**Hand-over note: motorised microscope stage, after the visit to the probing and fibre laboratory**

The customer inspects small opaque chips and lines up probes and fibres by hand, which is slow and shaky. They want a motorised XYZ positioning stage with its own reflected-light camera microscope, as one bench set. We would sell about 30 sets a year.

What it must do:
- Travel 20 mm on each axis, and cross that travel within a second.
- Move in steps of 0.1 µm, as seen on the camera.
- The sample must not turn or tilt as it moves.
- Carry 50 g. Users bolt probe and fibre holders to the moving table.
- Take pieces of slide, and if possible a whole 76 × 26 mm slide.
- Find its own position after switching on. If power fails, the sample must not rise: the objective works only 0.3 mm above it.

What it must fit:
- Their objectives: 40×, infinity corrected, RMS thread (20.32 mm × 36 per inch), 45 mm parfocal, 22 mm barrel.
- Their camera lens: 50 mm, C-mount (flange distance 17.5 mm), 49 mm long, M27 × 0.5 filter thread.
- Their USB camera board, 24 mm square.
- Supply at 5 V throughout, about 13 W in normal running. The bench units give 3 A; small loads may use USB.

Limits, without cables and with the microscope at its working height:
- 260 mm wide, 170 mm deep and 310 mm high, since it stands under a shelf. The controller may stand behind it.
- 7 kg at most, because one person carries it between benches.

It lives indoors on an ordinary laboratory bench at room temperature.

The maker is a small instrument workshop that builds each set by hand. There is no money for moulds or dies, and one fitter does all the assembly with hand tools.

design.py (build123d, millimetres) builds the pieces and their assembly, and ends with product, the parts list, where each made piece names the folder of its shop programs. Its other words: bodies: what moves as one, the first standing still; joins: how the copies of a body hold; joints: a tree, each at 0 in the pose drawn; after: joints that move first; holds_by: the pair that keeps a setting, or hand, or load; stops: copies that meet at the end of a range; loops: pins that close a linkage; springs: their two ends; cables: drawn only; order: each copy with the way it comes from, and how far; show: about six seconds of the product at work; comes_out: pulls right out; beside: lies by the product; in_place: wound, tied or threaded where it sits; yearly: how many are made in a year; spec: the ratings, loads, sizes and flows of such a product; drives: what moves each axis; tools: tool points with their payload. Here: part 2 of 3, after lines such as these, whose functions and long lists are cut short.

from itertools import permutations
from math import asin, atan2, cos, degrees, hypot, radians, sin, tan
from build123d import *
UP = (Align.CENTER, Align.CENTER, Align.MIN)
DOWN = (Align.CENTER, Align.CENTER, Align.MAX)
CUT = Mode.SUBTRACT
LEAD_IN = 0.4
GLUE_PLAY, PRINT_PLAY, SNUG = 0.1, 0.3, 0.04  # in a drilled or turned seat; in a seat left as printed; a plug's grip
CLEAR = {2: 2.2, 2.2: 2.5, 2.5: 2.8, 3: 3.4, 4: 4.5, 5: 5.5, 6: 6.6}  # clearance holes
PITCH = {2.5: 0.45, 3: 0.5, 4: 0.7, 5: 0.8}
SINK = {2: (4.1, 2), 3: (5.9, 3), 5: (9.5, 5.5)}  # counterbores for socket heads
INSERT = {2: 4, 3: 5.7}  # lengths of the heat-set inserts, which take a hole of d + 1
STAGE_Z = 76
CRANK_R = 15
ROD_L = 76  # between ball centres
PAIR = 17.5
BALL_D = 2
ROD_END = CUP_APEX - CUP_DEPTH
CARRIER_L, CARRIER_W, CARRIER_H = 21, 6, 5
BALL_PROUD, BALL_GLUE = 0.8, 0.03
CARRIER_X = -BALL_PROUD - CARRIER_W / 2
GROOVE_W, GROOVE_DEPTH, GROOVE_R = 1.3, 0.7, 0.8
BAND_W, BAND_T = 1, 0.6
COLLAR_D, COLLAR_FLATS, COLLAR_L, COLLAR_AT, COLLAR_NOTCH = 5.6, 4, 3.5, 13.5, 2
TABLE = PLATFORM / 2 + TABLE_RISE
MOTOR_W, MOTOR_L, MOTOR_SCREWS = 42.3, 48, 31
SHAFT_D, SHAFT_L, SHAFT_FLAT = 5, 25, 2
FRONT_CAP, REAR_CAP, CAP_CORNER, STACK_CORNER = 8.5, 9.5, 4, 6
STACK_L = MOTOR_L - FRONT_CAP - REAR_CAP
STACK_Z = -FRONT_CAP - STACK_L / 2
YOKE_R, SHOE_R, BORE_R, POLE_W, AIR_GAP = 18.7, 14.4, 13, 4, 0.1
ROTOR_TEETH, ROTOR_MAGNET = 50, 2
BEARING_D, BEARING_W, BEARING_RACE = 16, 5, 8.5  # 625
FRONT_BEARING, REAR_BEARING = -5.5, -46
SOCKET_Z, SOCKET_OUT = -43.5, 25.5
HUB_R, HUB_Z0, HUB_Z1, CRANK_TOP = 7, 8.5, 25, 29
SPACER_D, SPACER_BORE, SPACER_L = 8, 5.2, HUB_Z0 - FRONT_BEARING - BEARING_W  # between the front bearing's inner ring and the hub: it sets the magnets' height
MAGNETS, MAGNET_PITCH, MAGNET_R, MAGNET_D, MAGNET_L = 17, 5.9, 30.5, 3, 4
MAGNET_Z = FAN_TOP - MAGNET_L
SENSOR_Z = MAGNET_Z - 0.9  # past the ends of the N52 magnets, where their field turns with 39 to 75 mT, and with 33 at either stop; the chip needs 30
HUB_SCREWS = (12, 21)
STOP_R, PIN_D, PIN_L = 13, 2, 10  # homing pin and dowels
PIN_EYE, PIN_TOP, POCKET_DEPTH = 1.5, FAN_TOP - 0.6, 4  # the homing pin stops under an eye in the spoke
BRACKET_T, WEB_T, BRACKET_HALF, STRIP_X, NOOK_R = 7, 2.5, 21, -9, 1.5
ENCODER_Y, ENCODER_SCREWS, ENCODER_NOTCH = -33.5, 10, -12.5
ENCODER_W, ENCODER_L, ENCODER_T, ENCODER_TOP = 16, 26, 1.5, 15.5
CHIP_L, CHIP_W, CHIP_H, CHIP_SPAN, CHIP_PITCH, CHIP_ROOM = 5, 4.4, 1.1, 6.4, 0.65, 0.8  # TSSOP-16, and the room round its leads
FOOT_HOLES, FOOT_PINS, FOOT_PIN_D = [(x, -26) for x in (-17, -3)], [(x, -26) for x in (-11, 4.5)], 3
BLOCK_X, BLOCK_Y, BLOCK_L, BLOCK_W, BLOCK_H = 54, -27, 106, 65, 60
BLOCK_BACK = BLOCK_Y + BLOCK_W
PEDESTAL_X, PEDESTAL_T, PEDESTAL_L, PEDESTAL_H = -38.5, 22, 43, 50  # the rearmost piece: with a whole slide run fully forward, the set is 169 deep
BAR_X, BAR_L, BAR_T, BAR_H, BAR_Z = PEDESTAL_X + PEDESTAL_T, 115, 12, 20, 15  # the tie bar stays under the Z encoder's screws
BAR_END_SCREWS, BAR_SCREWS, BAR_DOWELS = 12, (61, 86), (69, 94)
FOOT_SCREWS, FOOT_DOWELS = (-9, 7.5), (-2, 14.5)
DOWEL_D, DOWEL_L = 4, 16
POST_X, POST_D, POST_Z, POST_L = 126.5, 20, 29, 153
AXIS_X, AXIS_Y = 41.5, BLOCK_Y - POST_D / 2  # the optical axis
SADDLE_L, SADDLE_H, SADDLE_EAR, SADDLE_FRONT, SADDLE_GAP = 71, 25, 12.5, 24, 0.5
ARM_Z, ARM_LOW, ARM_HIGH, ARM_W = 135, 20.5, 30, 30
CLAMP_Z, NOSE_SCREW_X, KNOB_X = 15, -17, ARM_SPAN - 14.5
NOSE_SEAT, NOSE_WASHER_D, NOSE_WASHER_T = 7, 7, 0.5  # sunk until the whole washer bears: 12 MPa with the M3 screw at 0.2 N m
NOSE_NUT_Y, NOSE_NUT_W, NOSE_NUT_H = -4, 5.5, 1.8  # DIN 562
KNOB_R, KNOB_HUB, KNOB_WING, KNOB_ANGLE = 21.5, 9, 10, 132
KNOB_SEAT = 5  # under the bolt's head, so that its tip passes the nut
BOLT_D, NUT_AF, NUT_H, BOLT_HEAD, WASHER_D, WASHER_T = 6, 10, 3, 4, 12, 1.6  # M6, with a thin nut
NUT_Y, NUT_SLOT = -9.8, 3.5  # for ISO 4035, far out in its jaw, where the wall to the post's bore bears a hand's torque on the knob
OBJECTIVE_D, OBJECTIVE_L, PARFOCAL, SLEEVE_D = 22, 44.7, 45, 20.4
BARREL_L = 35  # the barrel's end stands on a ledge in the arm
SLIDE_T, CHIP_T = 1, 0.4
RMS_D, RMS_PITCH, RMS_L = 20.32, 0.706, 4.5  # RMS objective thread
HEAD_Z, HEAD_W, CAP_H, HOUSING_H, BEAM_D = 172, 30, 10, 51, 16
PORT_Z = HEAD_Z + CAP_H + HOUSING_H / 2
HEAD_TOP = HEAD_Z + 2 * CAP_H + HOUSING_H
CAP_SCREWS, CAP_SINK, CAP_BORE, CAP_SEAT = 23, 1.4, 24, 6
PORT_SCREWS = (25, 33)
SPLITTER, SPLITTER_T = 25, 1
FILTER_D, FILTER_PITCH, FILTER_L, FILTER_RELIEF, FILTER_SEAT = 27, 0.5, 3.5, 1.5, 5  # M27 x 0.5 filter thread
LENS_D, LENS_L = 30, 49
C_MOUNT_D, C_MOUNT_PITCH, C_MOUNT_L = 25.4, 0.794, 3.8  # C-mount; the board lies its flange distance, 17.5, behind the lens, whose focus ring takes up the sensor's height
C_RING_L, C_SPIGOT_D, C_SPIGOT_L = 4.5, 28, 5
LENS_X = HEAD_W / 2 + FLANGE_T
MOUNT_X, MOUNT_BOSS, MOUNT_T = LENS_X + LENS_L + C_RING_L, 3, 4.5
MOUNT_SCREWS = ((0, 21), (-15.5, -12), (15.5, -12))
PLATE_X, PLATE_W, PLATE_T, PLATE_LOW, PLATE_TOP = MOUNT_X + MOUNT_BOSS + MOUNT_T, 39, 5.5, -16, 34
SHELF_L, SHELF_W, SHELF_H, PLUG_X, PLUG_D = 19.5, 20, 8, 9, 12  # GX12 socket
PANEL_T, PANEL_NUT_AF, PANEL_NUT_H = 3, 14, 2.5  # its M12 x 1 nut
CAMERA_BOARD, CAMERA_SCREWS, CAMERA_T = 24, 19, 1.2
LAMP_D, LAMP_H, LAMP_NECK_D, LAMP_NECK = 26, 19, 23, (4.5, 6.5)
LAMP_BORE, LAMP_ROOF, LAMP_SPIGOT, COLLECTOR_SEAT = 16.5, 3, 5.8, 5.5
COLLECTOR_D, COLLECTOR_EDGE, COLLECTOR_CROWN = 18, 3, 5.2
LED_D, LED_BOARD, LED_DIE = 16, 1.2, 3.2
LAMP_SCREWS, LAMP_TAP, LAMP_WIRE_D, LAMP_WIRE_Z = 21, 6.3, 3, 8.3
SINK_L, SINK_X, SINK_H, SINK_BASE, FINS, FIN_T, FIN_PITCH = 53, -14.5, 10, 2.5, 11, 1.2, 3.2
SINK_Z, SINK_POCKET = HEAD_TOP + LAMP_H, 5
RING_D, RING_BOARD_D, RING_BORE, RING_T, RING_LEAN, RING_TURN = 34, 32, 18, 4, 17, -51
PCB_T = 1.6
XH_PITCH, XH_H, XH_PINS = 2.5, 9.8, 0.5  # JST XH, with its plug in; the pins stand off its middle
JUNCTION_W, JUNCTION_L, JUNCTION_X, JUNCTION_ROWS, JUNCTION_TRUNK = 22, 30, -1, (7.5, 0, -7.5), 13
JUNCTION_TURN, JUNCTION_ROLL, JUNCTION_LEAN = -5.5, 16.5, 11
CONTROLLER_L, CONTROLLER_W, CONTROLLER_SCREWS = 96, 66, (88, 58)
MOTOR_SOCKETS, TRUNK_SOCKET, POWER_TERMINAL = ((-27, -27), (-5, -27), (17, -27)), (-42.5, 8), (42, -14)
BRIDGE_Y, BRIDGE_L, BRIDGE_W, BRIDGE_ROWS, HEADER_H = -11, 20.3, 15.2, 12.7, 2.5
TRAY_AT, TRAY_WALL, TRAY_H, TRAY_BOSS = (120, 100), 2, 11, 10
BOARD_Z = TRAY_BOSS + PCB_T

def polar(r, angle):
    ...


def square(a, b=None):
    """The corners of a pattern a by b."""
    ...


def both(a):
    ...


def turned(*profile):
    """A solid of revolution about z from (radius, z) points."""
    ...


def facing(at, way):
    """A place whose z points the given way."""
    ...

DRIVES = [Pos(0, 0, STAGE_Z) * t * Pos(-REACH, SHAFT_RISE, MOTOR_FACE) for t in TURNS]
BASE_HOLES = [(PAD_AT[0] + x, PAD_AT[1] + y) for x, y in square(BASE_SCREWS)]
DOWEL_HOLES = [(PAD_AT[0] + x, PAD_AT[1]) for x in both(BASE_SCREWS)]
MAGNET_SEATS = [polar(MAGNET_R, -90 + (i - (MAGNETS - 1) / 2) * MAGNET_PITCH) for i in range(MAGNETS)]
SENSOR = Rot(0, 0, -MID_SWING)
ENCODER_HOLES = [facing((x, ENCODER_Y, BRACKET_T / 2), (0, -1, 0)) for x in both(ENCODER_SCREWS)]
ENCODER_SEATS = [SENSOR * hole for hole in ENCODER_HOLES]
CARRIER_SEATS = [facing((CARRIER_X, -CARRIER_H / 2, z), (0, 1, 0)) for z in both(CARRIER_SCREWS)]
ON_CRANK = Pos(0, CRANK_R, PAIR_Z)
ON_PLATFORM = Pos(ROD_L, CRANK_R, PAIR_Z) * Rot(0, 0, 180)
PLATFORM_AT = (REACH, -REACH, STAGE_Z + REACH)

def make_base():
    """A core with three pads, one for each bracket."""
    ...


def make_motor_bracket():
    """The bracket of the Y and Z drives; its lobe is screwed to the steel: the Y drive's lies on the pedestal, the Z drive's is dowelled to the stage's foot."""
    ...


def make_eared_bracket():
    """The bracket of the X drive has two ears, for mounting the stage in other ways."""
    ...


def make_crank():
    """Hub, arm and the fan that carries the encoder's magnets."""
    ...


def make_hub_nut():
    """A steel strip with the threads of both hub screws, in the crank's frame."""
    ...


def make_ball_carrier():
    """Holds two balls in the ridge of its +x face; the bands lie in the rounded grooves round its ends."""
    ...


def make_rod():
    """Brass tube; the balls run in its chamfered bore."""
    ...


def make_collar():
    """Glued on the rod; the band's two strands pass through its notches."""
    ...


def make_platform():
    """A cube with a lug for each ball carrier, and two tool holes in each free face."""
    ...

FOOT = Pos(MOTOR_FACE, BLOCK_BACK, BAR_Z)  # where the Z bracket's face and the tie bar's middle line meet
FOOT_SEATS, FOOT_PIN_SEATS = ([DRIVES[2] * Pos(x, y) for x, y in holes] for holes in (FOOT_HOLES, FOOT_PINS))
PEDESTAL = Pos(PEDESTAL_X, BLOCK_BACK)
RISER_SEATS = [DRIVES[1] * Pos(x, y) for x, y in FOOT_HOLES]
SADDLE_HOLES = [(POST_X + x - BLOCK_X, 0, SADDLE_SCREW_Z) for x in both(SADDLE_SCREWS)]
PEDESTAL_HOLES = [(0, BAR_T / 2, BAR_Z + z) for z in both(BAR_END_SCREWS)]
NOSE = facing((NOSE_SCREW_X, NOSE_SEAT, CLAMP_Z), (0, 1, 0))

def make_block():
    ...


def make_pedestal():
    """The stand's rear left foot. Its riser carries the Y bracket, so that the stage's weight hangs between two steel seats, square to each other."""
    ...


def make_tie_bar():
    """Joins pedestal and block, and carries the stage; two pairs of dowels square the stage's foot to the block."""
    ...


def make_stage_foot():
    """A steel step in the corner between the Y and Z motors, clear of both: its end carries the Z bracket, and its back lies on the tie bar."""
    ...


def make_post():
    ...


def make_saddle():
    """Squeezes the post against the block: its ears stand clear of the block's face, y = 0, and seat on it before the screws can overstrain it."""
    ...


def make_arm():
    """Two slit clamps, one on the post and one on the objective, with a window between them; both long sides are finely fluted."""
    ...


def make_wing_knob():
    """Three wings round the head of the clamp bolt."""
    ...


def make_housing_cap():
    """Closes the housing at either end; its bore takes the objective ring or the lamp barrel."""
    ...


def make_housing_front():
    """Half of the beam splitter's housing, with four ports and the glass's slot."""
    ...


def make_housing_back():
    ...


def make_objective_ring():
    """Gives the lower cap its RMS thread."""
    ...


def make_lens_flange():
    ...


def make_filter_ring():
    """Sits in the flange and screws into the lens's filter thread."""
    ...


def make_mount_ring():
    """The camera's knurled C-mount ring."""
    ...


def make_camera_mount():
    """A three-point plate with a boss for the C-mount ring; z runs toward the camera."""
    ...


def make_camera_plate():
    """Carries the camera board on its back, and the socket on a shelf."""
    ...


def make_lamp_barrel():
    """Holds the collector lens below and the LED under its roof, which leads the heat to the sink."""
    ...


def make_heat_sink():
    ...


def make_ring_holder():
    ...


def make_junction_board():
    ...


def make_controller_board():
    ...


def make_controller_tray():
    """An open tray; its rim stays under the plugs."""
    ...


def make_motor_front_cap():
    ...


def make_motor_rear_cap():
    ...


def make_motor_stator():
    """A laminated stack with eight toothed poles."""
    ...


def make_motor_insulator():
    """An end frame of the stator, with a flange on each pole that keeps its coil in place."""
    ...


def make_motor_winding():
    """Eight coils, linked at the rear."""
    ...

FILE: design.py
def make_motor_rotor():
    """Two toothed cups, half a tooth apart, on a hub inside the magnet."""
    cup = (STACK_L - ROTOR_MAGNET) / 2
    with BuildPart() as p:
        for side, turn in ((1, 0), (-1, 180 / ROTOR_TEETH)):
            with BuildSketch(Plane.XY.offset(STACK_Z + side * ROTOR_MAGNET / 2)):
                Circle(BORE_R - AIR_GAP)
                with PolarLocations(BORE_R, ROTOR_TEETH, turn):
                    Rectangle(1.6, 0.9, mode=CUT)
            extrude(amount=side * cup)
        with Locations((0, 0, STACK_Z)):
            Cylinder(4, ROTOR_MAGNET)
        Hole(SHAFT_D / 2)
    return p.part


def make_motor_shaft():
    with BuildPart() as p:
        with Locations((0, 0, SHAFT_L)):
            Cylinder(SHAFT_D / 2, SHAFT_L - REAR_BEARING, align=DOWN)
        chamfer(p.edges().filter_by(GeomType.CIRCLE), 0.3)
        with Locations((-SHAFT_FLAT, 0, SHAFT_L)):
            Box(1, SHAFT_D, 16, align=(Align.MAX, Align.CENTER, Align.MAX), mode=CUT)
    return p.part


def make_motor_socket():
    """JST PH, six ways, with the board that the coils end on."""
    with BuildPart() as p:
        with Locations((0, -SOCKET_OUT, SOCKET_Z)):
            Box(14, 6.3, 5, align=(Align.CENTER, Align.MIN, Align.CENTER))
            Box(12.6, 4.5, 3.6, align=(Align.CENTER, Align.MIN, Align.CENTER), mode=CUT)
        with Locations((0, -SOCKET_OUT, SOCKET_Z + 2.5)):
            Box(14, 6.3, 1.2, align=(Align.CENTER, Align.MIN, Align.MIN))
    return p.part


def make_motor_plug():
    """JST PHR-6."""
    with BuildPart() as p:
        with Locations((0, -SOCKET_OUT, SOCKET_Z)):
            Box(12.6 + SNUG, 4.5, 3.6 + SNUG, align=(Align.CENTER, Align.MIN, Align.CENTER))
            Box(13.8, 2.3, 4.5, align=(Align.CENTER, Align.MAX, Align.CENTER))
    return p.part


def make_ring(bore, d, h):
    with BuildPart() as p:
        Cylinder(d / 2, h, align=UP)
        Hole(bore / 2)
    return p.part


def make_bearing_inner():
    """Inner ring of a 625."""
    with BuildPart() as p:
        Cylinder(BEARING_RACE / 2, BEARING_W, align=UP)
        Hole(SHAFT_D / 2)
    return p.part


# ---------------------------------------------------------------- Other bought parts


def make_screw(d, length, head="socket"):
    """ISO 4762 socket head, ISO 7380 button head, ISO 7045 or tapping pan head, ISO 1207 slotted cheese head, or ISO 4017 hexagon head."""
    across, high = {"socket": {2: (3.8, 2), 2.5: (4.5, 2.5), 3: (5.5, 3), 4: (7, 4), 5: (8.5, 5)}, "pan": {2: (4, 1.6), 2.2: (4.2, 1.8), 2.9: (5.6, 2.4), 3: (5.6, 2.4), 4: (8, 3.1)},
                    "button": {3: (5.7, 1.65)}, "slot": {4: (7, 2.6)}, "hex": {BOLT_D: (NUT_AF, BOLT_HEAD)}}[head][d]
    r, tip = across / 2, 0.12 * d
    with BuildPart() as p:
        add(turned((0, -length), (d / 2 - tip, -length), (d / 2, tip - length), (d / 2, 0), (0, 0)))
        if head == "hex":
            with BuildSketch():
                RegularPolygon(r, 6, major_radius=False)
            extrude(amount=high)
        else:
            Cylinder(r, high, align=UP)
            fillet(p.edges().sort_by(Axis.Z)[-1], high * {"pan": 0.55, "button": 0.8}.get(head, 0.12))
            with BuildSketch(Plane.XY.offset(high)):
                if head == "socket":
                    RegularPolygon({2: 1.5, 2.5: 2, 3: 2.5, 4: 3, 5: 4}[d] / 2, 6, major_radius=False)
                elif head == "button":
                    RegularPolygon(1, 6, major_radius=False)
                elif head == "pan":
                    Rectangle(1.1 * r, 0.25 * r)
                    Rectangle(0.25 * r, 1.1 * r)
                else:
                    Rectangle(across, 1.2, rotation=70)
            extrude(amount=-0.55 * high, mode=CUT)
    return p.part


def make_insert(d, length=None):
    with BuildPart() as p:
        Cylinder((d + 1) / 2, length or INSERT[d], align=DOWN)
        Hole(d / 2)
    return p.part


def make_nut(d, flats, height):
    with BuildPart() as p:
        with BuildSketch():
            RegularPolygon(flats / 2, 6, major_radius=False)
        extrude(amount=height)
        Hole(d / 2)
    return p.part


def make_square_nut(d, flats, height):
    with BuildPart() as p:
        Box(flats, flats, height, align=UP)
        Hole(d / 2)
    return p.part


def make_pin(d, length, edge=0.2):
    with BuildPart() as p:
        Cylinder(d / 2, length, align=UP)
        chamfer(p.edges().filter_by(GeomType.CIRCLE), edge)
    return p.part


def make_ball():
    with BuildPart() as p:
        Sphere(BALL_D / 2)
    return p.part


def make_band():
    """Stretched round the carrier behind the ball, through the collar's notches and round the rod behind the collar."""
    back, neck, end = CARRIER_X - CARRIER_W / 2 + GROOVE_DEPTH, CARRIER_H / 2 - GROOVE_DEPTH, COLLAR_AT + COLLAR_L
    inner = [(back, neck), (-BALL_PROUD, neck), (COLLAR_AT, COLLAR_NOTCH), (end + BAND_T, COLLAR_NOTCH)]
    outer = [(back - BAND_T, neck + BAND_T), *[(x, y + BAND_T) for x, y in inner[1:]]]
    with BuildPart() as p:
        with BuildSketch() as loop:
            Polygon(*outer[::-1], *[(x, -y) for x, y in outer + inner[::-1]], *inner, align=None)
            outside, inside = loop.vertices().group_by(Axis.X)[:2]
            fillet(outside, GROOVE_R + BAND_T)
            fillet(inside, GROOVE_R)
        extrude(amount=BAND_W / 2, both=True)
        with BuildSketch(Plane.YZ.offset(end)):
            Circle(COLLAR_NOTCH + 0.4)
            Circle(COLLAR_NOTCH - 0.6, mode=CUT)
            Rectangle(COLLAR_D, COLLAR_D, align=(Align.CENTER, Align.MAX), mode=CUT)
        extrude(amount=BAND_T)
    return p.part


def make_encoder():
    """MT6835 module: the chip faces the magnets, the small parts and the wire pads face out."""
    with BuildPart() as p:
        with BuildSketch(Plane.XZ.offset(-ENCODER_Y)):
            with Locations((0, ENCODER_TOP - ENCODER_L / 2)):
                RectangleRounded(ENCODER_W, ENCODER_L, 2.5)
        extrude(amount=ENCODER_T)
        with Locations((0, ENCODER_Y, SENSOR_Z)):
            Box(CHIP_L, CHIP_H, CHIP_W, align=(Align.CENTER, Align.MIN, Align.CENTER))
            with Locations(*[((i - 3.5) * CHIP_PITCH, 0) for i in range(8)]):
                Box(0.25, CHIP_H / 2, CHIP_SPAN, align=(Align.CENTER, Align.MIN, Align.CENTER))
        with Locations(*[(x, ENCODER_Y - ENCODER_T, z) for x in (-5, 0, 5) for z in (8.5, 11.5)]):
            Box(2, 0.7, 1.2, align=(Align.CENTER, Align.MAX, Align.CENTER))
        with Locations(*ENCODER_HOLES):
            Hole(CLEAR[2] / 2)
    return p.part


def make_xh(ways):
    """A JST XH header with its plug in it; the slots key the plug."""
    length = (ways + 1) * XH_PITCH
    with BuildPart() as p:
        Box(length, 5.8, 7, align=UP)
        Box(length - 1.8, 4.1, XH_H, align=UP)
        with Locations(*[(x, -2.9, 3) for x in both(length - 5)]):
            Box(1.4, 1.6, 4, align=UP, mode=CUT)
        with Locations((0, 0, XH_H)), GridLocations(XH_PITCH, 0, ways, 1):
            Box(1.7, 2, 0.6, align=DOWN, mode=CUT)
    return p.part


def make_bridge_module():
    """A TB6612 dual H-bridge on a small board with two pin headers."""
    with BuildPart() as p:
        with Locations(*[(0, y) for y in both(BRIDGE_ROWS)]):
            Box(BRIDGE_L, 2.5, HEADER_H, align=UP)
        with Locations((0, 0, HEADER_H)):
            Box(BRIDGE_L, BRIDGE_W, PCB_T, align=UP)
        with Locations((0, 0, HEADER_H + PCB_T)):
            Box(7.8, 5.6, 1.3, align=UP)
            with Locations((7, 0)):
                Box(2.8, 3.5, 1.9, align=UP)
            with GridLocations(2.54, BRIDGE_ROWS, 8, 2):
                Box(0.64, 0.64, 1.4, align=UP)
    return p.part


def make_slab(length, width, height):
    with BuildPart() as p:
        Box(length, width, height, align=UP)
    return p.part


def make_objective():
    """A 40x objective; z = 0 is its shoulder."""
    r, tip = OBJECTIVE_D / 2, -OBJECTIVE_L
    with BuildPart() as p:
        add(turned((7.5, RMS_L), (RMS_D / 2, RMS_L), (RMS_D / 2, 0), (r - 0.3, 0), (r - 0.3, -2.5), (r, -2.8), (r, -6), (r + 1, -6.3), (r + 1, -12), (r, -12.3), (r, -14.5), (r - 0.3, -14.8), (r, -15.1),
                   (r, -BARREL_L), (SLEEVE_D / 2, -BARREL_L), (SLEEVE_D / 2, -41.5), (7.6, -42.2), (7.4, -43), (4, tip), (2.5, tip), (2.5, tip + 2), (4, tip + 2), (4, tip + 9), (7.5, tip + 14)))
        with Locations((0, 0, -9.2)), PolarLocations(r + 1, 48):
            Box(0.7, 0.6, 6.4, mode=CUT)
    return p.part


def make_glass(d, edge, crown):
    """A plano-convex lens, its flat side on z = 0."""
    with BuildPart() as p:
        with BuildSketch(Plane.XZ):
            with BuildLine():
                face = TangentArc((0, edge + crown), (d / 2, edge), tangent=(1, 0))
                Polyline(face @ 1, (d / 2, 0), (0, 0), face @ 0)
            make_face()
        revolve(axis=Axis.Z)
    return p.part


def make_collector():
    """An aspheric condenser, its flat side on z = 0; the crown is a parabola."""
    r, vertex = COLLECTOR_D / 2, COLLECTOR_EDGE + COLLECTOR_CROWN
    with BuildPart() as p:
        with BuildSketch(Plane.XZ):
            with BuildLine():
                face = Bezier((0, vertex), (r / 2, vertex), (r, COLLECTOR_EDGE))
                Polyline(face @ 1, (r, 0), (0, 0), face @ 0)
            make_face()
        revolve(axis=Axis.Z)
    return p.part


def make_lens():
    """A 50 mm C-mount lens with ribbed focus and iris rings; z = 0 is its front."""
    r = LENS_D / 2
    with BuildPart() as p:
        add(turned((FILTER_D / 2, 0), (r, 0), (r, 2.5), (r + 0.4, 3), (r + 0.4, 11), (r, 11.4), (r, 26), (r + 0.4, 26.5), (r + 0.4, 33.5), (r, 34), (r, LENS_L), (C_MOUNT_D / 2, LENS_L),
                   (C_MOUNT_D / 2, LENS_L + C_MOUNT_L), (9, LENS_L + C_MOUNT_L), (9, 12), (11, 12), (11, 8.9), (10, 8.2), (10, FILTER_L + 0.5), (FILTER_D / 2, FILTER_L + 0.5)))
        with Locations((0, 0, 7), (0, 0, 30)), PolarLocations(r + 0.4, 48):
            Box(0.7, 0.9, 8.8, mode=CUT)
    return p.part


def make_camera_board():
    """A USB camera board; its sensor looks along -z."""
    with BuildPart() as p:
        Box(CAMERA_BOARD, CAMERA_BOARD, CAMERA_T, align=UP)
        Box(9, 9, 0.8, align=DOWN)
        with Locations((0, 0, CAMERA_T)):
            Box(7, 7, 1, align=UP)
        with Locations((-8.5, 0, CAMERA_T)):
            Box(5, 9, 4, align=UP)
        with Locations(*square(CAMERA_SCREWS)):
            Hole(CLEAR[2.2] / 2)
    return p.part


def make_camera_socket():
    with BuildPart() as p:
        with BuildSketch():
            RegularPolygon(7.5, 6, major_radius=False)
        extrude(amount=3.3)
        with Locations((0, 0, 3.3)):  # the rim under the plug
            Cylinder(8.8, 0.6, align=DOWN)
        with Locations((0, 0, 0.9)), PolarLocations(7.5, 6, 30):  # holes for a locking wire
            Cylinder(0.6, 2, rotation=(0, 90, 0), mode=CUT)
        Cylinder(PLUG_D / 2, SHELF_H - 0.5, align=DOWN)
    return p.part


def make_camera_plug():
    with BuildPart() as p:
        add(turned((0, 3.3), (6.3, 3.3), (6.3, 5), (6, 5.3), (6, 12.5), (5, 13), (5, 16), (0, 16)))
    return p.part


def make_resistor():
    with BuildPart() as p:
        add(turned((0, -8.5), (0.4, -8.5), (0.4, -6.3), (2.5, -5.3), (2.5, 5.3), (0.4, 6.3), (0.4, 8.5), (0, 8.5)))
    return p.part


def make_lamp_led():
    """A 1 W emitter on a 16 mm aluminium board; it shines along z."""
    with BuildPart() as p:
        Cylinder(LED_D / 2, LED_BOARD, align=UP)
        Cylinder(3.6, LED_DIE, align=UP)
        with Locations((0, 0, LED_DIE)):
            Sphere(2.6)
    return p.part


def make_light_board():
    """ESP32 module: chip, two buttons, crystal, lamp, small parts and two rows of pin holes."""
    with BuildPart() as p:
        Box(18.5, 24, PCB_T, align=UP)
        with Locations((0, 3, PCB_T)):
            Box(7, 7, 0.9, rotation=(0, 0, 45), align=UP)
        with Locations(*[(x, -3.5, PCB_T) for x in both(9)]):
            Box(3, 2.4, 1.6, align=UP)
        with Locations((0, -3.9, PCB_T), (-5.2, 6.2, PCB_T)):
            Box(2, 1.8, 0.7, align=UP)
        with Locations(*[(x, y, PCB_T) for x, y in ((-1.4, 10), (-5.4, 0), (5.4, 6.5), (4.6, -0.3))]):
            Box(0.9, 1.7, 0.6, align=UP)
        with Locations((0, 0.6)), GridLocations(15.24, 2.54, 2, 9):
            Hole(0.55)
    return p.part


def make_usb_socket():
    """USB-C."""
    with BuildPart() as p:
        with BuildSketch(Plane.XZ):
            with Locations((0, 1.6)):
                RectangleRounded(8.9, 3.2, 1.2)
        extrude(amount=7.3)
        with BuildSketch(Plane.XZ.offset(7.3)):
            with Locations((0, 1.6)):
                RectangleRounded(8.3, 2.6, 1)
        extrude(amount=-6, mode=CUT)
    return p.part


def make_light_pins():
    """Two angled header pins."""
    with BuildPart() as p:
        Box(2.5, 5, 2.5, align=UP)
        with Locations(*[(0, y, 1.5) for y in both(2.54)]):
            Box(10, 0.7, 0.7, align=(Align.MAX, Align.CENTER, Align.CENTER))
    return p.part


def make_ring_board():
    """The ring-shaped board of the eight LEDs."""
    with BuildPart() as p:
        Cylinder(RING_BOARD_D / 2, PCB_T, align=UP)
        Hole(RING_BORE / 2 + 0.2)
    return p.part


# ---------------------------------------------------------------- Places

MOTORS = [DRIVES[0], DRIVES[1] * Rot(0, 0, -90), DRIVES[2]]  # the Y motor's socket faces the back
CARRIERS = [d * end for end in (ON_CRANK, ON_PLATFORM) for d in DRIVES]
BALLS = [c * Pos(0, 0, z) for c in CARRIERS[:3] for z in both(PAIR)] + [c * Pos(0, 0, z) for c in CARRIERS[3:] for z in both(PAIR)]
ALONG_ROD = Rot(0, 90, 0)
ARM = Pos(AXIS_X, AXIS_Y, ARM_Z)
KNOB = ARM * Location(Plane((KNOB_X, ARM_W / 2 + WASHER_T, CLAMP_Z), x_dir=(polar(1, KNOB_ANGLE)[0], 0, polar(1, KNOB_ANGLE)[1]), z_dir=(0, 1, 0)))
HOUSING = Pos(AXIS_X, AXIS_Y, PORT_Z)
CAPS = [HOUSING * Rot(turn, 0, 0) * Pos(0, 0, HOUSING_H / 2) for turn in (180, 0)]
PORT = HOUSING * Location(Plane((0, 0, 0), x_dir=(0, 1, 0), z_dir=(1, 0, 0)))  # z toward the camera, y up
PLATE = PORT * Pos(0, 0, PLATE_X)
SOCKET = PLATE * facing((0, PLATE_TOP, PLUG_X), (0, 1, 0))
LAMP = Pos(AXIS_X, AXIS_Y, HEAD_TOP)
SINK_AT = Pos(AXIS_X, AXIS_Y, SINK_Z)
LIGHT = Location(Plane((POST_X - 1.5, AXIS_Y - ARM_W / 2, ARM_Z + 12.3), x_dir=(1, 0, 0), z_dir=(0, -1, 0)))
RING = Pos(110.5, -17.5, BLOCK_H + RING_D / 2 * cos(radians(RING_LEAN))) * Rot(0, 0, RING_TURN) * Rot(0, 90 - RING_LEAN, 0)
SLIDE = Pos(45, -35, PLATFORM_AT[2] + TABLE)
JUNCTION = Pos(-37.5, 25, 0) * Rot(0, 0, JUNCTION_TURN) * Rot(0, JUNCTION_ROLL, 0) * Rot(90 + JUNCTION_LEAN, 0, 0) * Pos(-JUNCTION_W / 2, JUNCTION_L / 2, -PCB_T)
FOCUS = HEAD_Z - PARFOCAL - SLIDE.position.Z - SLIDE_T - CHIP_T  # the stage lifts the chip so far to bring it into focus
TRAY = Pos(*TRAY_AT)
BOARD = TRAY * Pos(0, 0, BOARD_Z)

if __name__ == "__main__":
    m3x10, insert2, insert3, dowel = make_screw(3, 10), make_insert(2), make_insert(3), make_pin(PIN_D, PIN_L)
    front_cap, rear_cap, stator, insulator, winding = make_motor_front_cap(), make_motor_rear_cap(), make_motor_stator(), make_motor_insulator(), make_motor_winding()
    rotor, shaft, rotor_magnet, tie = make_motor_rotor(), make_motor_shaft(), make_ring(8, 23, ROTOR_MAGNET), make_screw(3, 40, "pan")
    inner, outer = make_bearing_inner(), make_ring(BEARING_RACE + 0.1, BEARING_D, BEARING_W)
    shim, wave, socket, plug = make_ring(11.5, 15.8, -FRONT_BEARING - BEARING_W), make_ring(11.5, 15.8, 0.5), make_motor_socket(), make_motor_plug()
    plain_bracket, crank, carrier, rod, collar, band, ball = make_motor_bracket(), make_crank(), make_ball_carrier(), make_rod(), make_collar(), make_band(), make_ball()
    magnet, encoder, cap, hub_nut, insert3_short = make_pin(MAGNET_D, MAGNET_L), make_encoder(), make_housing_cap(), make_hub_nut(), make_insert(3, 4)
    spacer, stand_dowel, foot_dowel = make_ring(SPACER_BORE, SPACER_D, SPACER_L), make_pin(DOWEL_D, DOWEL_L, LEAD_IN), make_pin(FOOT_PIN_D, PIN_L, LEAD_IN)
    m3x8, m3x6, m2x8, m2x5, m25x6, m25x8 = make_screw(3, 8), make_screw(3, 6, "button"), make_screw(2, 8), make_screw(2, 5, "pan"), make_screw(2.5, 6), make_screw(2.5, 8)
    m5x25, m5x20, m4x20, m3x10_pan, bridge = make_screw(5, 25), make_screw(5, 20), make_screw(4, 20), make_screw(3, 10, "pan"), make_bridge_module()
    tap13, tap6, tray_screw, xh4, xh6, led = make_screw(2.2, 13, "pan"), make_screw(2.2, 6.5, "pan"), make_screw(2.9, 9.5, "pan"), make_xh(4), make_xh(6), make_slab(5, 5, 1.6)
    assembly = Compound(children=[
        Pos(BLOCK_X, BLOCK_Y) * make_block(),  # Block-1
        PEDESTAL * make_pedestal(),  # Pedestal-1
        Pos(BAR_X, BLOCK_BACK, BAR_Z) * make_tie_bar(),  # Tie bar-1
        *[Pos(PEDESTAL_X + SINK[5][1], BLOCK_BACK) * facing(h, (-1, 0, 0)) * m5x25 for h in PEDESTAL_HOLES],  # Pedestal screw
        *[facing((x, BLOCK_BACK + BAR_T, BAR_Z), (0, 1, 0)) * m5x20 for x in BAR_SCREWS],  # Bar screw
        *[facing((x, BLOCK_BACK - DOWEL_L / 2, BAR_Z), (0, 1, 0)) * stand_dowel for x in BAR_DOWELS + FOOT_DOWELS],  # Stand dowel
        FOOT * make_stage_foot(),  # Stage foot-1
        *[facing((x, BLOCK_BACK + BAR_T, BAR_Z), (0, 1, 0)) * m4x20 for x in FOOT_SCREWS],  # Foot screw
        Pos(0, 0, STAGE_Z) * make_base(),  # Base-1
        *[d * Pos(x, y) * insert3 for d in DRIVES for x, y in BASE_HOLES],  # Base insert
        *[s * Pos(0, 0, BRACKET_T - SINK[3][1]) * m3x10 for s in [d * Pos(x, y) for d in DRIVES for x, y in BASE_HOLES] + FOOT_SEATS + RISER_SEATS],  # Base screw
        *[d * Pos(x, y, -PIN_L / 2) * dowel for d in DRIVES for x, y in DOWEL_HOLES],  # Dowel
        *[s * Pos(0, 0, -PIN_L / 2) * foot_dowel for s in FOOT_PIN_SEATS],  # Foot dowel
        DRIVES[0] * make_eared_bracket(),  # Eared bracket-1
        *[d * plain_bracket for d in DRIVES[1:]],  # Motor bracket
        *[d * Pos(x, y, BRACKET_T - SINK[3][1]) * m3x8 for d in DRIVES for x, y in square(MOTOR_SCREWS)[:3]],  # Motor screw
        *[d * Pos(*square(MOTOR_SCREWS)[3], WEB_T) * m3x6 for d in DRIVES],  # Web screw
        *[m * front_cap for m in MOTORS],  # Motor front cap
        *[m * stator for m in MOTORS],  # Motor stator
        *[m * Pos(0, 0, STACK_Z) * Rot(turn, 0, 0) * Pos(0, 0, STACK_L / 2) * insulator for m in MOTORS for turn in (0, 180)],  # Motor insulator
        *[m * winding for m in MOTORS],  # Motor winding
        *[m * rear_cap for m in MOTORS],  # Motor rear cap
        *[m * facing((x, y, 3 - MOTOR_L), (0, 0, -1)) * tie for m in MOTORS for x, y in square(MOTOR_SCREWS)],  # Motor tie screw
        *[m * Pos(0, 0, z) * outer for m in MOTORS for z in (FRONT_BEARING, REAR_BEARING)],  # Bearing outer ring
        *[m * Pos(0, 0, z) * inner for m in MOTORS for z in (FRONT_BEARING, REAR_BEARING)],  # Bearing inner ring
        *[m * Pos(0, 0, FRONT_BEARING + BEARING_W) * shim for m in MOTORS],  # Motor shim
        *[m * Pos(0, 0, REAR_BEARING - 0.5) * wave for m in MOTORS],  # Motor wave washer
        *[d * rotor for d in DRIVES],  # Motor rotor
        *[d * Pos(0, 0, STACK_Z - ROTOR_MAGNET / 2) * rotor_magnet for d in DRIVES],  # Rotor magnet
        *[d * shaft for d in DRIVES],  # Motor shaft
        *[m * socket for m in MOTORS],  # Motor socket
        *[m * plug for m in MOTORS],  # Motor plug
        *[d * SENSOR * encoder for d in DRIVES],  # Encoder
        *[d * s * insert2 for d in DRIVES for s in ENCODER_SEATS],  # Encoder insert

        *[d * s * Pos(0, 0, ENCODER_T) * m2x5 for d in DRIVES for s in ENCODER_SEATS],  # Encoder screw
        *[d * Pos(0, 0, HUB_Z0 - SPACER_L) * spacer for d in DRIVES],  # Hub spacer
        *[d * crank for d in DRIVES],  # Crank
        *[d * Pos(x, y, MAGNET_Z) * magnet for d in DRIVES for x, y in MAGNET_SEATS],  # Magnet
        *[d * Pos(0, -STOP_R, PIN_TOP - PIN_L) * dowel for d in DRIVES],  # Stop pin
        *[d * hub_nut for d in DRIVES],  # Hub nut
        *[d * facing((-SHAFT_FLAT - 6, 0, z), (-1, 0, 0)) * m25x6 for d in DRIVES for z in HUB_SCREWS],  # Hub screw
        *[c * carrier for c in CARRIERS],  # Ball carrier
        *[c * s * insert2 for c in CARRIERS for s in CARRIER_SEATS],  # Carrier insert
        *[c * s * Pos(0, 0, CARRIER_H - SINK[2][1]) * m2x8 for c in CARRIERS for s in CARRIER_SEATS],  # Carrier screw
        *[b * ball for b in BALLS],  # Ball
        *[b * ALONG_ROD * Pos(0, 0, ROD_END) * rod for b in BALLS[:6]],  # Rod
        *[b * ALONG_ROD * Pos(0, 0, COLLAR_AT) * collar for b in BALLS],  # Collar
        *[b * band for b in BALLS],  # Band
        Pos(PLATFORM_AT) * make_platform(),  # Platform-1
        SLIDE * make_slab(23, 29, SLIDE_T),  # Slide-1
        Pos(AXIS_X, AXIS_Y, SLIDE.position.Z + SLIDE_T) * make_slab(4, 4, CHIP_T),  # Sample chip-1
        Pos(POST_X, AXIS_Y, POST_Z) * make_post(),  # Post-1
        Pos(POST_X, BLOCK_Y, BLOCK_H) * make_saddle(),  # Saddle-1
        Pos(BLOCK_X, BLOCK_Y - SADDLE_EAR) * facing(SADDLE_HOLES[0], (0, -1, 0)) * make_screw(4, 20, "slot"),  # Slotted saddle screw-1
        Pos(BLOCK_X, BLOCK_Y - SADDLE_EAR) * facing(SADDLE_HOLES[1], (0, -1, 0)) * make_screw(4, 20, "pan"),  # Saddle screw-1
        ARM * make_arm(),  # Arm-1
        ARM * NOSE * make_ring(3.2, NOSE_WASHER_D, NOSE_WASHER_T),  # Nose washer-1
        ARM * NOSE * Pos(0, 0, NOSE_WASHER_T) * make_screw(3, 16),  # Nose screw-1
        ARM * Pos(NOSE_SCREW_X, NOSE_NUT_Y, CLAMP_Z) * Rot(90, 0, 0) * make_square_nut(3, NOSE_NUT_W, NOSE_NUT_H),  # Nose nut-1
        ARM * Pos(KNOB_X, NUT_Y, CLAMP_Z) * Rot(90, 0, 30) * make_nut(BOLT_D, NUT_AF, NUT_H),  # Clamp nut-1
        KNOB * Pos(0, 0, -WASHER_T) * make_ring(6.4, WASHER_D, WASHER_T),  # Clamp washer-1
        KNOB * make_wing_knob(),  # Wing knob-1
        KNOB * Pos(0, 0, KNOB_SEAT) * make_screw(BOLT_D, 35, "hex"),  # Clamp bolt-1
        Pos(AXIS_X, AXIS_Y, HEAD_Z) * make_objective(),  # Objective-1
        Pos(AXIS_X, AXIS_Y, HEAD_Z - OBJECTIVE_L + 2) * make_glass(8, 3, 1.2),  # Objective glass-1
        Pos(AXIS_X, AXIS_Y, HEAD_Z) * make_objective_ring(),  # Objective ring-1
        *[c * cap for c in CAPS],  # Housing cap
        *[c * Pos(x, y, CAP_H - CAP_SINK) * tap13 for c in CAPS for x, y in square(CAP_SCREWS)],  # Cap screw
        HOUSING * make_housing_front(),  # Housing front-1
        HOUSING * make_housing_back(),  # Housing back-1
        HOUSING * Rot(0, -45, 0) * Pos(0, 0, -(SPLITTER_T + PRINT_PLAY) / 2) * make_slab(SPLITTER, SPLITTER, SPLITTER_T),  # Beam splitter-1
        PORT * Pos(0, -0.5, -HEAD_W / 2 - 0.3) * make_slab(HEAD_W, HEAD_W, 0.3),  # Port tape-1
        PORT * Pos(0, 0, HEAD_W / 2) * make_lens_flange(),  # Lens flange-1
        *[PORT * Pos(x, y, LENS_X) * tap13 for x, y in square(*PORT_SCREWS)],  # Flange screw
        PORT * Pos(0, 0, LENS_X) * make_filter_ring(),  # Filter ring-1
        PORT * Pos(0, 0, LENS_X) * make_lens(),  # Lens-1
        PORT * Pos(0, 0, LENS_X + 12) * Rot(180, 0, 0) * make_glass(22, 3, 3),  # Lens glass-1
        PORT * Pos(0, 0, LENS_X + LENS_L) * make_mount_ring(),  # Mount ring-1
        PORT * Pos(0, 0, MOUNT_X) * make_camera_mount(),  # Camera mount-1
        *[PLATE * Pos(x, y) * insert3_short for x, y in MOUNT_SCREWS],  # Mount insert
        PLATE * make_camera_plate(),  # Camera plate-1
        *[PLATE * Pos(x, y, PLATE_T) * m3x10_pan for x, y in MOUNT_SCREWS],  # Plate screw
        PLATE * Pos(0, 0, PLATE_T) * make_camera_board(),  # Camera board-1
        *[PLATE * Pos(x, y, PLATE_T + CAMERA_T) * tap6 for x, y in square(CAMERA_SCREWS)],  # Camera screw
        SOCKET * make_camera_socket(),  # Camera socket-1
        PLATE * Pos(0, PLATE_TOP - PANEL_T, PLUG_X) * Rot(90, 0, 0) * make_nut(PLUG_D, PANEL_NUT_AF, PANEL_NUT_H),  # Panel nut-1
        SOCKET * make_camera_plug(),  # Camera plug-1
        LAMP * make_lamp_barrel(),  # Lamp barrel-1
        LAMP * Pos(0, 0, COLLECTOR_SEAT - LAMP_SPIGOT) * Rot(180, 0, 0) * make_collector(),  # Collector lens-1
        LAMP * Pos(0, 0, LAMP_H - LAMP_ROOF) * Rot(180, 0, 0) * make_lamp_led(),  # Lamp LED-1
        LAMP * facing((LAMP_BORE / 2 - 0.3, 0, LAMP_WIRE_Z), (1, 0, 0)) * make_ring(2.2, LAMP_WIRE_D, (LAMP_D - LAMP_BORE) / 2 + 0.6),  # Lamp grommet-1
        SINK_AT * make_heat_sink(),  # Heat sink-1
        *[SINK_AT * Pos(x, 0, SINK_BASE) * m25x8 for x in both(LAMP_SCREWS)],  # Sink screw
        SINK_AT * Pos(22.5, -9, -2.5) * Rot(0, 90, 0) * make_resistor(),  # Lamp resistor-1
        SINK_AT * Pos(27, -3, -7) * make_slab(7, 5, 7),  # Lamp connector-1
        SINK_AT * Pos(SINK_X, 0, SINK_H / 2 + 0.8) * Rot(0, -90, 0) * make_pin(10, 1.6),  # Thermistor-1
        LIGHT * make_light_board(),  # Light board-1
        LIGHT * Pos(1, -7, PCB_T) * make_usb_socket(),  # Light USB socket-1
        LIGHT * Pos(2.5, 10, PCB_T) * make_slab(5, 2.4, 1.1),  # Light antenna-1
        LIGHT * Pos(-7.6, -10.5, PCB_T) * make_light_pins(),  # Light pins-1
        RING * make_ring_holder(),  # Ring holder-1
        RING * Pos(0, 0, RING_T - PCB_T) * make_ring_board(),  # Ring board-1
        *[RING * Rot(0, 0, 45 * k) * Pos(12.6, 0, RING_T) * led for k in range(8)],  # Ring LED
        JUNCTION * make_junction_board(),  # Junction board-1
        *[JUNCTION * Pos(JUNCTION_X, y, PCB_T) * xh6 for y in JUNCTION_ROWS],  # Encoder connector
        TRAY * make_controller_tray(),  # Controller tray-1
        TRAY * Pos(0, 0, TRAY_BOSS) * make_controller_board(),  # Controller board-1
        *[BOARD * Pos(x, y) * tray_screw for x, y in square(*CONTROLLER_SCREWS)],  # Tray screw
        *[BOARD * Pos(x, y) * xh4 for x, y in MOTOR_SOCKETS],  # Motor connector
        BOARD * Pos(*TRUNK_SOCKET) * Rot(0, 0, 90) * make_xh(8),  # Trunk connector-1
        *[BOARD * Pos(x, BRIDGE_Y) * bridge for x, _ in MOTOR_SOCKETS],  # Bridge module
    ])


def at(place, *point):
    """A point of a place, in the product's frame."""
    return [round(v, 3) for v in (place * Pos(*point or (0, 0, 0))).position]


def way(place, *direction):
    return [round(b - a, 4) for a, b in zip(place.position, (place * Pos(*direction)).position)]


def copies(name, count, group=0):
    """The names of one run of copies: the first count of them, or a later group."""
    return [f"{name}-{group * count + i + 1}" for i in range(count)]


def put(names, source=None, travel=15):
    return {"put": [names] if isinstance(names, str) else names, **({"from": list(source), "travel": travel} if source else {})}


def printed(folder, finish="#1c1c1c plastic"):
    return {"folder": folder, "material": "PETG", "finish": finish}


def bought(name, finish, material, grams, **more):
    return {"bought": name, "finish": finish, "material": material, "grams": grams, **more}


def bright(name):
    return {"bought": name, "finish": "stainless steel"}


def thread(male, d, pitch, start, end):
    return {"male": male, "d": d, "pitch": pitch, "from": list(start), "to": list(end)}


MOTOR = "NEMA 17 stepper motor 42 x 48, 0.9 deg, 1.0 A, 4.5 ohm, 0.42 N m"
OBJECTIVE = "microscope objective 40x 0.65, infinity corrected, parfocal 45, RMS thread"
LENS = "C-mount lens 50 mm f/2.8"
ESP = "ESP32 mini module 5 V 0.5 W"
LED_RING = "LED ring, 8 x WS2812, 5 V 1 W"
GX12 = "GX12 connector, 4 pins, socket and plug"
BLACK_ANODISED = "black anodised"
AXES = ("x", "y", "z")
BRACKETS = ["Eared bracket-1", "Motor bracket-1", "Motor bracket-2"]
RODS = [f"rod {a}{i}" for a in AXES for i in (1, 2)]
X, Y, Z = (1, 0, 0), (0, 1, 0), (0, 0, 1)
LEFT, FRONT, BELOW = (-1, 0, 0), (0, -1, 0), (0, 0, -1)


def motor_turning(k):
    return [f"{n}-{k + 1}" for n in ("Motor shaft", "Motor rotor", "Rotor magnet")] + copies("Bearing inner ring", 2, k)


def motor_standing(k):
    singles = ("Motor stator", "Motor front cap", "Motor rear cap", "Motor winding", "Motor shim", "Motor wave washer", "Motor socket")
    return [f"{n}-{k + 1}" for n in singles] + copies("Motor insulator", 2, k) + copies("Motor tie screw", 4, k) + copies("Bearing outer ring", 2, k)


def carrier_set(k):
    return [f"Ball carrier-{k + 1}"] + copies("Ball", 2, k) + copies("Carrier screw", 2, k) + copies("Carrier insert", 2, k)


def carrier_steps(k):
    c = CARRIERS[k]
    return [put(copies("Carrier insert", 2, k), way(c, *Y), 6), {"put": [f"Ball carrier-{k + 1}"], "path": [way(c, -0.5, 0, 0), way(c, 0, 6, 0)]},  # down, and forward against the lip
            put(copies("Carrier screw", 2, k), way(c, *Y), 10), put(copies("Ball", 2, k), way(c, *X), 3)]


def drive_steps(k):
    """A motor, its bracket and its encoder, and beside them the crank."""
    d = DRIVES[k]
    return [
        {"group": f"drive {AXES[k]}", "steps": [
            put(BRACKETS[k]), put(copies("Encoder insert", 2, k), way(d * SENSOR, *FRONT), 6), put(motor_standing(k) + motor_turning(k), way(d, *BELOW), 30),
            put(copies("Motor screw", 3, k) + [f"Web screw-{k + 1}"], way(d, *Z)), put(f"Encoder-{k + 1}", way(d * SENSOR, *FRONT)),
            put(copies("Encoder screw", 2, k), way(d * SENSOR, *FRONT)), put(f"Motor plug-{k + 1}", way(MOTORS[k], *FRONT), 8)]},
        {"group": f"crank {AXES[k]}", "steps": [
            put(f"Crank-{k + 1}"), put(f"Hub nut-{k + 1}", way(d, *BELOW), 18), put(f"Stop pin-{k + 1}", way(d, *BELOW), 8),
            put(copies("Magnet", MAGNETS, k)[::2], way(d, *Z), 6), put(copies("Magnet", MAGNETS, k)[1::2], way(d, *Z), 6), *carrier_steps(k)]},
    ]


def crank_steps(k):
    """Spacer and crank go onto the shaft, and the hub screws onto its flat."""
    d = DRIVES[k]
    return [put(f"Hub spacer-{k + 1}", way(d, *Z), 30), put(f"@crank {AXES[k]}", way(d, *Z), 25), put(copies("Hub screw", 2, k), way(d, *LEFT), 8)]


def cranks(*shift):
    """The three crank angles that shift the platform so far."""
    angles = {}
    for axis, drive in zip(AXES, DRIVES):
        along, across, side = (Vector(shift).dot(Vector(way(drive, *d))) + rest for d, rest in ((X, ROD_L), (Y, CRANK_R), (Z, 0)))
        near = (along ** 2 + across ** 2 + side ** 2 + CRANK_R ** 2 - ROD_L ** 2) / (2 * CRANK_R)
        angles[axis] = round(degrees(asin(near / hypot(along, across)) - atan2(across, along)), 1)
    return angles


def cable(d, finish, first, points, last, body="frame", last_body=None):
    """A cable from one (point, direction) through the points to the other."""
    path = [Vector(p) for p in (first[0], *points, last[0])]
    ways = [first[1], *[list((b - a).normalized()) for a, b in zip(path, path[2:])], last[1]]
    bodies = [body] * (len(path) - 1) + [last_body or body]
    return {"d": d, "finish": finish, "through": [[b, list(p), list(w)] for b, p, w in zip(bodies, path, ways)]}


def leaves(place, point, direction):
    return at(place, *point), way(place, *direction)


def motor_cable(k, points):
    return cable(4, RUBBER, leaves(MOTORS[k], (0, -SOCKET_OUT - 2.3, SOCKET_Z), FRONT), points, leaves(BOARD, (*MOTOR_SOCKETS[k], XH_H), BELOW))


def encoder_wires(k, row, points):
    """Six wires from a plug of the junction board to an encoder's pads."""
    return [cable(0.8, RUBBER, leaves(JUNCTION, (JUNCTION_X + (i - 2.5) * XH_PITCH, JUNCTION_ROWS[row], PCB_T + XH_H), Z),
                  [Vector(p) + Vector(i % 3 - 1, i // 3 - 0.5, (i + 1) % 3 - 1) * 0.8 for p in points],
                  leaves(DRIVES[k] * SENSOR, ((i - 2.5) * 1.5, ENCODER_Y - ENCODER_T, ENCODER_TOP - ENCODER_L + 2), Y)) for i in range(6)]


def pads(place, points, direction):
    return [leaves(place, point, direction) for point in points]


def twisted(d, lay, finishes, firsts, points, lasts, *bodies):
    """Wires that each have a pad of their own at both ends, and between these are laid round one another, once in each lay length."""
    start, end = (sum((Vector(point) for point, _ in ends), Vector()) / len(ends) for ends in (firsts, lasts))
    line = Spline(start, *points, end, tangents=(Vector(firsts[0][1]), Vector(lasts[0][1])), tangent_scalars=(1, 1))
    count, steps = len(firsts), round(line.length / min(lay / 4, 6 * d))
    side, r, rows = Vector(firsts[0][0]) - start, 0.58 * d / sin(radians(180 / count)), []
    for t in (i / steps for i in range(1, steps)):
        along = line % t
        side = (side - along * side.dot(along)).normalized()
        rows.append([line @ t + side.rotate(Axis((0, 0, 0), along), 360 * (t * line.length / lay + k / count)) * r for k in range(count)])
    firsts, lasts = (min(permutations(ends), key=lambda order: sum((Vector(point) - p).length ** 2 for (point, _), p in zip(order, row)))
                     for ends, row in ((firsts, rows[0]), (lasts, rows[-1])))
    return [cable(d, finish, first, wire, last, *bodies) for finish, first, wire, last in zip(finishes, firsts, zip(*rows), lasts)]


def thermistor_lead(z):
    """From the disc's back, along a channel between the fins, and round the sink's end to the connector."""
    y, end = 1.5 * FIN_PITCH, SINK_X + SINK_L + z - SINK_BASE
    return cable(0.5, RUBBER, leaves(SINK_AT, (SINK_X, y - 0.3, z), X), [at(SINK_AT, *p) for p in ((SINK_X + 5, y, z), (30, y, z), (end - 4, y, z), (end, y, 0), (end - 5, 2, 2 - z))],
                 leaves(SINK_AT, (27 + z - 6, -0.5, -4), FRONT), "microscope")


TRUNK_PAIRS = [(2 * i - 3) * XH_PITCH for i in range(4)]
RUBBER, RED, BLUE = "black rubber", "#b02028 plastic", "#28487c plastic"
HEAD = (["Objective-1", "Objective glass-1", "Objective ring-1", "Housing front-1", "Housing back-1", "Beam splitter-1", "Port tape-1", "Lens flange-1", "Filter ring-1", "Lens-1",
         "Lens glass-1", "Mount ring-1", "Camera mount-1", "Camera plate-1", "Camera board-1", "Camera socket-1", "Panel nut-1", "Camera plug-1", "Lamp barrel-1", "Collector lens-1", "Lamp LED-1",
         "Lamp grommet-1", "Heat sink-1", "Lamp resistor-1", "Lamp connector-1", "Thermistor-1"] + copies("Housing cap", 2) + copies("Cap screw", 8) + copies("Flange screw", 4)
        + copies("Mount insert", 3) + copies("Plate screw", 3) + copies("Camera screw", 4) + copies("Sink screw", 2))
LIGHT_MODULE = ["Light board-1", "Light USB socket-1", "Light antenna-1", "Light pins-1"]
ON_CONTROLLER = copies("Motor connector", 3) + copies("Bridge module", 3) + ["Trunk connector-1"]
RING_LIGHT = ["Ring board-1"] + copies("Ring LED", 8)

product = {
    "name": "Motorised XYZ microscope stage",
    "yearly": 30,
    "pieces": {
        "Base": printed("base"),
        "Motor bracket": printed("motor_bracket"),
        "Eared bracket": printed("eared_bracket"),
        "Crank": printed("crank", "#b0202a plastic"),
        "Ball carrier": printed("ball_carrier"),
        "Collar": printed("collar"),
        "Platform": printed("platform"),
        "Saddle": printed("saddle", "#e6e6dc plastic"),
        "Arm": printed("arm"),
        "Wing knob": printed("wing_knob"),
        "Housing cap": printed("housing_cap"),
        "Housing front": printed("housing_front"),
        "Housing back": printed("housing_back"),
        "Lens flange": printed("lens_flange"),
        "Camera mount": printed("camera_mount"),
        "Camera plate": printed("camera_plate"),
        "Ring holder": printed("ring_holder"),
        "Controller tray": printed("controller_tray"),
        "Rod": {"folder": "rod", "material": "brass C260", "finish": "brass"},
        "Hub nut": {"folder": "hub_nut", "material": "mild steel S235", "finish": "steel"},
        "Block": {"folder": "block", "material": "mild steel S235", "finish": "#85847d steel"},
        "Pedestal": {"folder": "pedestal", "material": "mild steel S235", "finish": "#55544f steel"},
        "Tie bar": {"folder": "tie_bar", "material": "mild steel S235", "finish": "#55544f steel"},
        "Stage foot": {"folder": "stage_foot", "material": "mild steel S235", "finish": "#55544f steel"},
        "Post": {"folder": "post", "material": "steel C45", "finish": "#6e4e3e copper"},
        "Objective ring": {"folder": "objective_ring", "material": "aluminium 6061-T6", "finish": BLACK_ANODISED, "threads": [thread(False, RMS_D, RMS_PITCH, (0, 0, 0), (0, 0, CAP_SEAT))]},
        "Filter ring": {"folder": "filter_ring", "material": "aluminium 6061-T6", "finish": BLACK_ANODISED, "threads": [thread(True, FILTER_D, FILTER_PITCH, (0, 0, FILTER_RELIEF), (0, 0, FILTER_L))]},
        "Mount ring": {"folder": "mount_ring", "material": "aluminium 6061-T6", "finish": BLACK_ANODISED, "threads": [thread(False, C_MOUNT_D, C_MOUNT_PITCH, (0, 0, 0), (0, 0, C_RING_L + C_SPIGOT_L))]},
        "Lamp barrel": {"folder": "lamp_barrel", "material": "aluminium 6061-T6", "finish": BLACK_ANODISED},
        "Heat sink": {"folder": "heat_sink", "material": "aluminium 6063-T6", "finish": "aluminium"},
        "Junction board": {"folder": "junction_board", "material": "FR4", "finish": "green plastic"},
        "Controller board": {"folder": "controller_board", "material": "FR4", "finish": "green plastic"},
        "Motor front cap": bought(MOTOR, "aluminium", "aluminium A380", 22, threads=[thread(False, 3, 0.5, (x, y, 0), (x, y, -FRONT_CAP)) for x, y in square(MOTOR_SCREWS)]),
        "Motor rear cap": bought(MOTOR, "aluminium", "aluminium A380", 22),
        "Motor stator": bought(MOTOR, "#161616 paint", "electrical steel M400-50A", 135),
        "Motor insulator": bought(MOTOR, "white plastic", "PA6", 1),
        "Motor winding": bought(MOTOR, "copper", "copper", 42),
        "Motor rotor": bought(MOTOR, "steel", "electrical steel M400-50A", 95),
        "Rotor magnet": bought(MOTOR, "nickel", "neodymium magnet", 5),
        "Motor shaft": bought(MOTOR, "stainless steel", "stainless steel 303", 11),
        "Motor tie screw": bought(MOTOR, "zinc steel", "steel", 2, threads=[thread(True, 3, 0.5, (0, 0, -30), (0, 0, -40))]),
        "Bearing outer ring": bought(MOTOR, "steel", "bearing steel 100Cr6", 3.5),
        "Bearing inner ring": bought(MOTOR, "steel", "bearing steel 100Cr6", 1.4),
        "Motor shim": bought(MOTOR, "steel", "spring steel", 0.2),
        "Motor wave washer": bought(MOTOR, "blackened steel", "spring steel", 0.2),
        "Motor socket": bought(MOTOR, "white plastic", "PA6", 0.8),
        "Motor plug": bought("JST PHR-6 plug, 2 A", "white plastic", "PA6", 0.3),
        "Encoder": bought("MT6835 magnetic encoder module, 21 bit, SPI, 3.3 V 0.07 W", "#15181a plastic", "FR4", 1.5),
        "Magnet": {"bought": "MAGNET 3x4"},  # grade N52
        "Ball": {"bought": "BALL 2"},
        "Band": bought("rubber ring 10 x 1 x 0.6, EPDM 70 Shore A, 2.4 N as fitted", "black rubber", "rubber EPDM", 0.03),  # stretched by 65%; the payload pulls a rod with 0.7 N at most
        "Dowel": {"bought": "ISO2338 2x10"},
        "Foot dowel": {"bought": "ISO2338 3x10"},
        "Stand dowel": {"bought": "ISO2338 4x16"},
        "Hub spacer": bought("round spacer 5.2 x 8 x 9", "aluminium", "aluminium 6061-T6", 0.7),
        "Stop pin": {"bought": "ISO2338 2x10"},
        "Base insert": {"bought": "INSERT M3x5.7"},
        "Encoder insert": {"bought": "INSERT M2x4"},
        "Carrier insert": {"bought": "INSERT M2x4"},
        "Mount insert": {"bought": "INSERT M3x4"},
        "Pedestal screw": {"bought": "ISO4762 M5x25"},
        "Bar screw": {"bought": "ISO4762 M5x20"},
        "Foot screw": {"bought": "ISO4762 M4x20"},
        "Base screw": bright("ISO4762 M3x10"),
        "Motor screw": bright("ISO4762 M3x8"),
        "Web screw": bright("ISO7380 M3x6"),
        "Encoder screw": bright("ISO7045 M2x5"),
        "Hub screw": bright("ISO4762 M2.5x6"),  # with a nylon locking patch
        "Carrier screw": bright("ISO4762 M2x8"),  # with a nylon locking patch
        "Saddle screw": bright("ISO7045 M4x20"),
        "Slotted saddle screw": bought("slotted cheese head screw M4 x 20, ISO 1207", "zinc steel", "steel", 2.4, threads=[thread(True, 4, 0.7, (0, 0, 0), (0, 0, -20))]),
        "Nose screw": bright("ISO4762 M3x16"),
        "Nose washer": bright("ISO7089 M3"),
        "Nose nut": bought("square nut M3, DIN 562", "zinc steel", "steel", 0.3, threads=[thread(False, 3, PITCH[3], (0, 0, 0), (0, 0, NOSE_NUT_H))]),
        "Clamp nut": {"bought": "ISO4035 M6"},
        "Clamp washer": {"bought": "ISO7089 M6"},
        "Clamp bolt": {"bought": "ISO4017 M6x35"},
        "Cap screw": bright("TAPPING 2.2x13"),
        "Flange screw": bright("TAPPING 2.2x13"),
        "Camera screw": bright("TAPPING 2.2x6.5"),
        "Plate screw": bright("ISO7045 M3x10"),
        "Sink screw": bright("ISO4762 M2.5x8"),
        "Tray screw": bright("TAPPING 2.9x9.5"),
        "Slide": bought("piece of microscope slide 23 x 29 x 1", "#b9bdbd glass", "glass", 1.7, prop=True),
        "Sample chip": bought("silicon die 4 x 4", "chrome", "silicon", 0.02, prop=True),
        "Objective": bought(OBJECTIVE, "chrome", "brass C360", 70, threads=[thread(True, RMS_D, RMS_PITCH, (0, 0, 0), (0, 0, RMS_L))]),
        "Objective glass": bought(OBJECTIVE, "clear", "glass", 0.5),
        "Beam splitter": bought("plate beam splitter 50/50, 25 x 25 x 1", "clear", "glass", 1.6),
        "Port tape": bought("cloth tape 30 mm", "#7d7f72 plastic", "fabric", 0.2),
        "Lens": bought(LENS, "#181818 paint", "aluminium 6061-T6", 55, threads=[thread(False, FILTER_D, FILTER_PITCH, (0, 0, 0), (0, 0, FILTER_L + 0.5)), thread(True, C_MOUNT_D, C_MOUNT_PITCH, (0, 0, LENS_L), (0, 0, LENS_L + C_MOUNT_L))]),
        "Lens glass": bought(LENS, "clear", "glass", 5),
        "Camera board": bought("USB camera board 24 x 24, 5 V 1 W", "#15181a plastic", "FR4", 4),
        "Camera socket": bought(GX12, "nickel", "zinc", 6, threads=[thread(True, PLUG_D, 1, (0, 0, 0), (0, 0, 0.5 - SHELF_H))]),
        "Panel nut": bought("panel nut M12 x 1", "nickel", "brass C360", 1.2, threads=[thread(False, PLUG_D, 1, (0, 0, 0), (0, 0, PANEL_NUT_H))]),
        "Camera plug": bought(GX12, "chrome", "zinc", 9),
        "Collector lens": bought("aspheric condenser lens 18 mm, f = 15", "clear", "glass", 3.5),
        "Lamp LED": bought("white LED 1 W 3.1 V on a 16 mm aluminium board", "white plastic", "aluminium", 1.2),
        "Lamp grommet": bought("silicone grommet sleeve 3 x 2.2", "black rubber", "silicone", 0.02),
        "Lamp resistor": bought("resistor 6.8 ohm 2 W", "#b8b4ac paint", "ceramic", 0.8),
        "Lamp connector": bought("JST PH connector pair, 4 ways", "white plastic", "PA6", 0.4),
        "Thermistor": bought("NTC thermistor 10 k, 10 mm disc", "#8a8a80 paint", "ceramic", 0.5),
        "Light board": bought(ESP, "#1a1c1c plastic", "FR4", 2),
        "Light USB socket": bought(ESP, "nickel", "stainless steel 304", 0.6),
        "Light antenna": bought(ESP, "#c03a48 plastic", "ceramic", 0.05),
        "Light pins": bought(ESP, "tin", "brass C260", 0.15),
        "Ring board": bought(LED_RING, "#2a2c2a plastic", "FR4", 1.8),
        "Ring LED": bought(LED_RING, "white plastic", "PA6", 0.1),
        "Bridge module": bought("TB6612 dual H-bridge module, 1.2 A a bridge, 3.2 A peak", "#a82028 plastic", "FR4", 2),
        "Encoder connector": bought("JST XH header and plug, 6 ways, 3 A", "#e8e6de plastic", "PA6", 1),
        "Motor connector": bought("JST XH header and plug, 4 ways, 3 A", "#e8e6de plastic", "PA6", 0.7),
        "Trunk connector": bought("JST XH header and plug, 8 ways, 3 A", "#e8e6de plastic", "PA6", 1.3),
    },
    "bodies": {
        "frame": ["Block-1"],
        **{f"crank {a}": [f"Crank-{k + 1}", f"Stop pin-{k + 1}", f"Hub spacer-{k + 1}", *motor_turning(k), *copies("Magnet", MAGNETS, k), f"Hub nut-{k + 1}", *copies("Hub screw", 2, k), *carrier_set(k)]
           for k, a in enumerate(AXES)},
        **{rod: [f"Rod-{i + 1}", f"Collar-{i + 1}", f"Collar-{i + 7}", f"Band-{i + 1}", f"Band-{i + 7}"] for i, rod in enumerate(RODS)},
        "platform": ["Platform-1", "Slide-1", "Sample chip-1", *carrier_set(3), *carrier_set(4), *carrier_set(5)],
        "microscope": ["Arm-1", "Nose screw-1", "Nose washer-1", "Nose nut-1", "Clamp nut-1", "Clamp washer-1", *HEAD, *LIGHT_MODULE],
        "knob": ["Wing knob-1", "Clamp bolt-1"],
    },
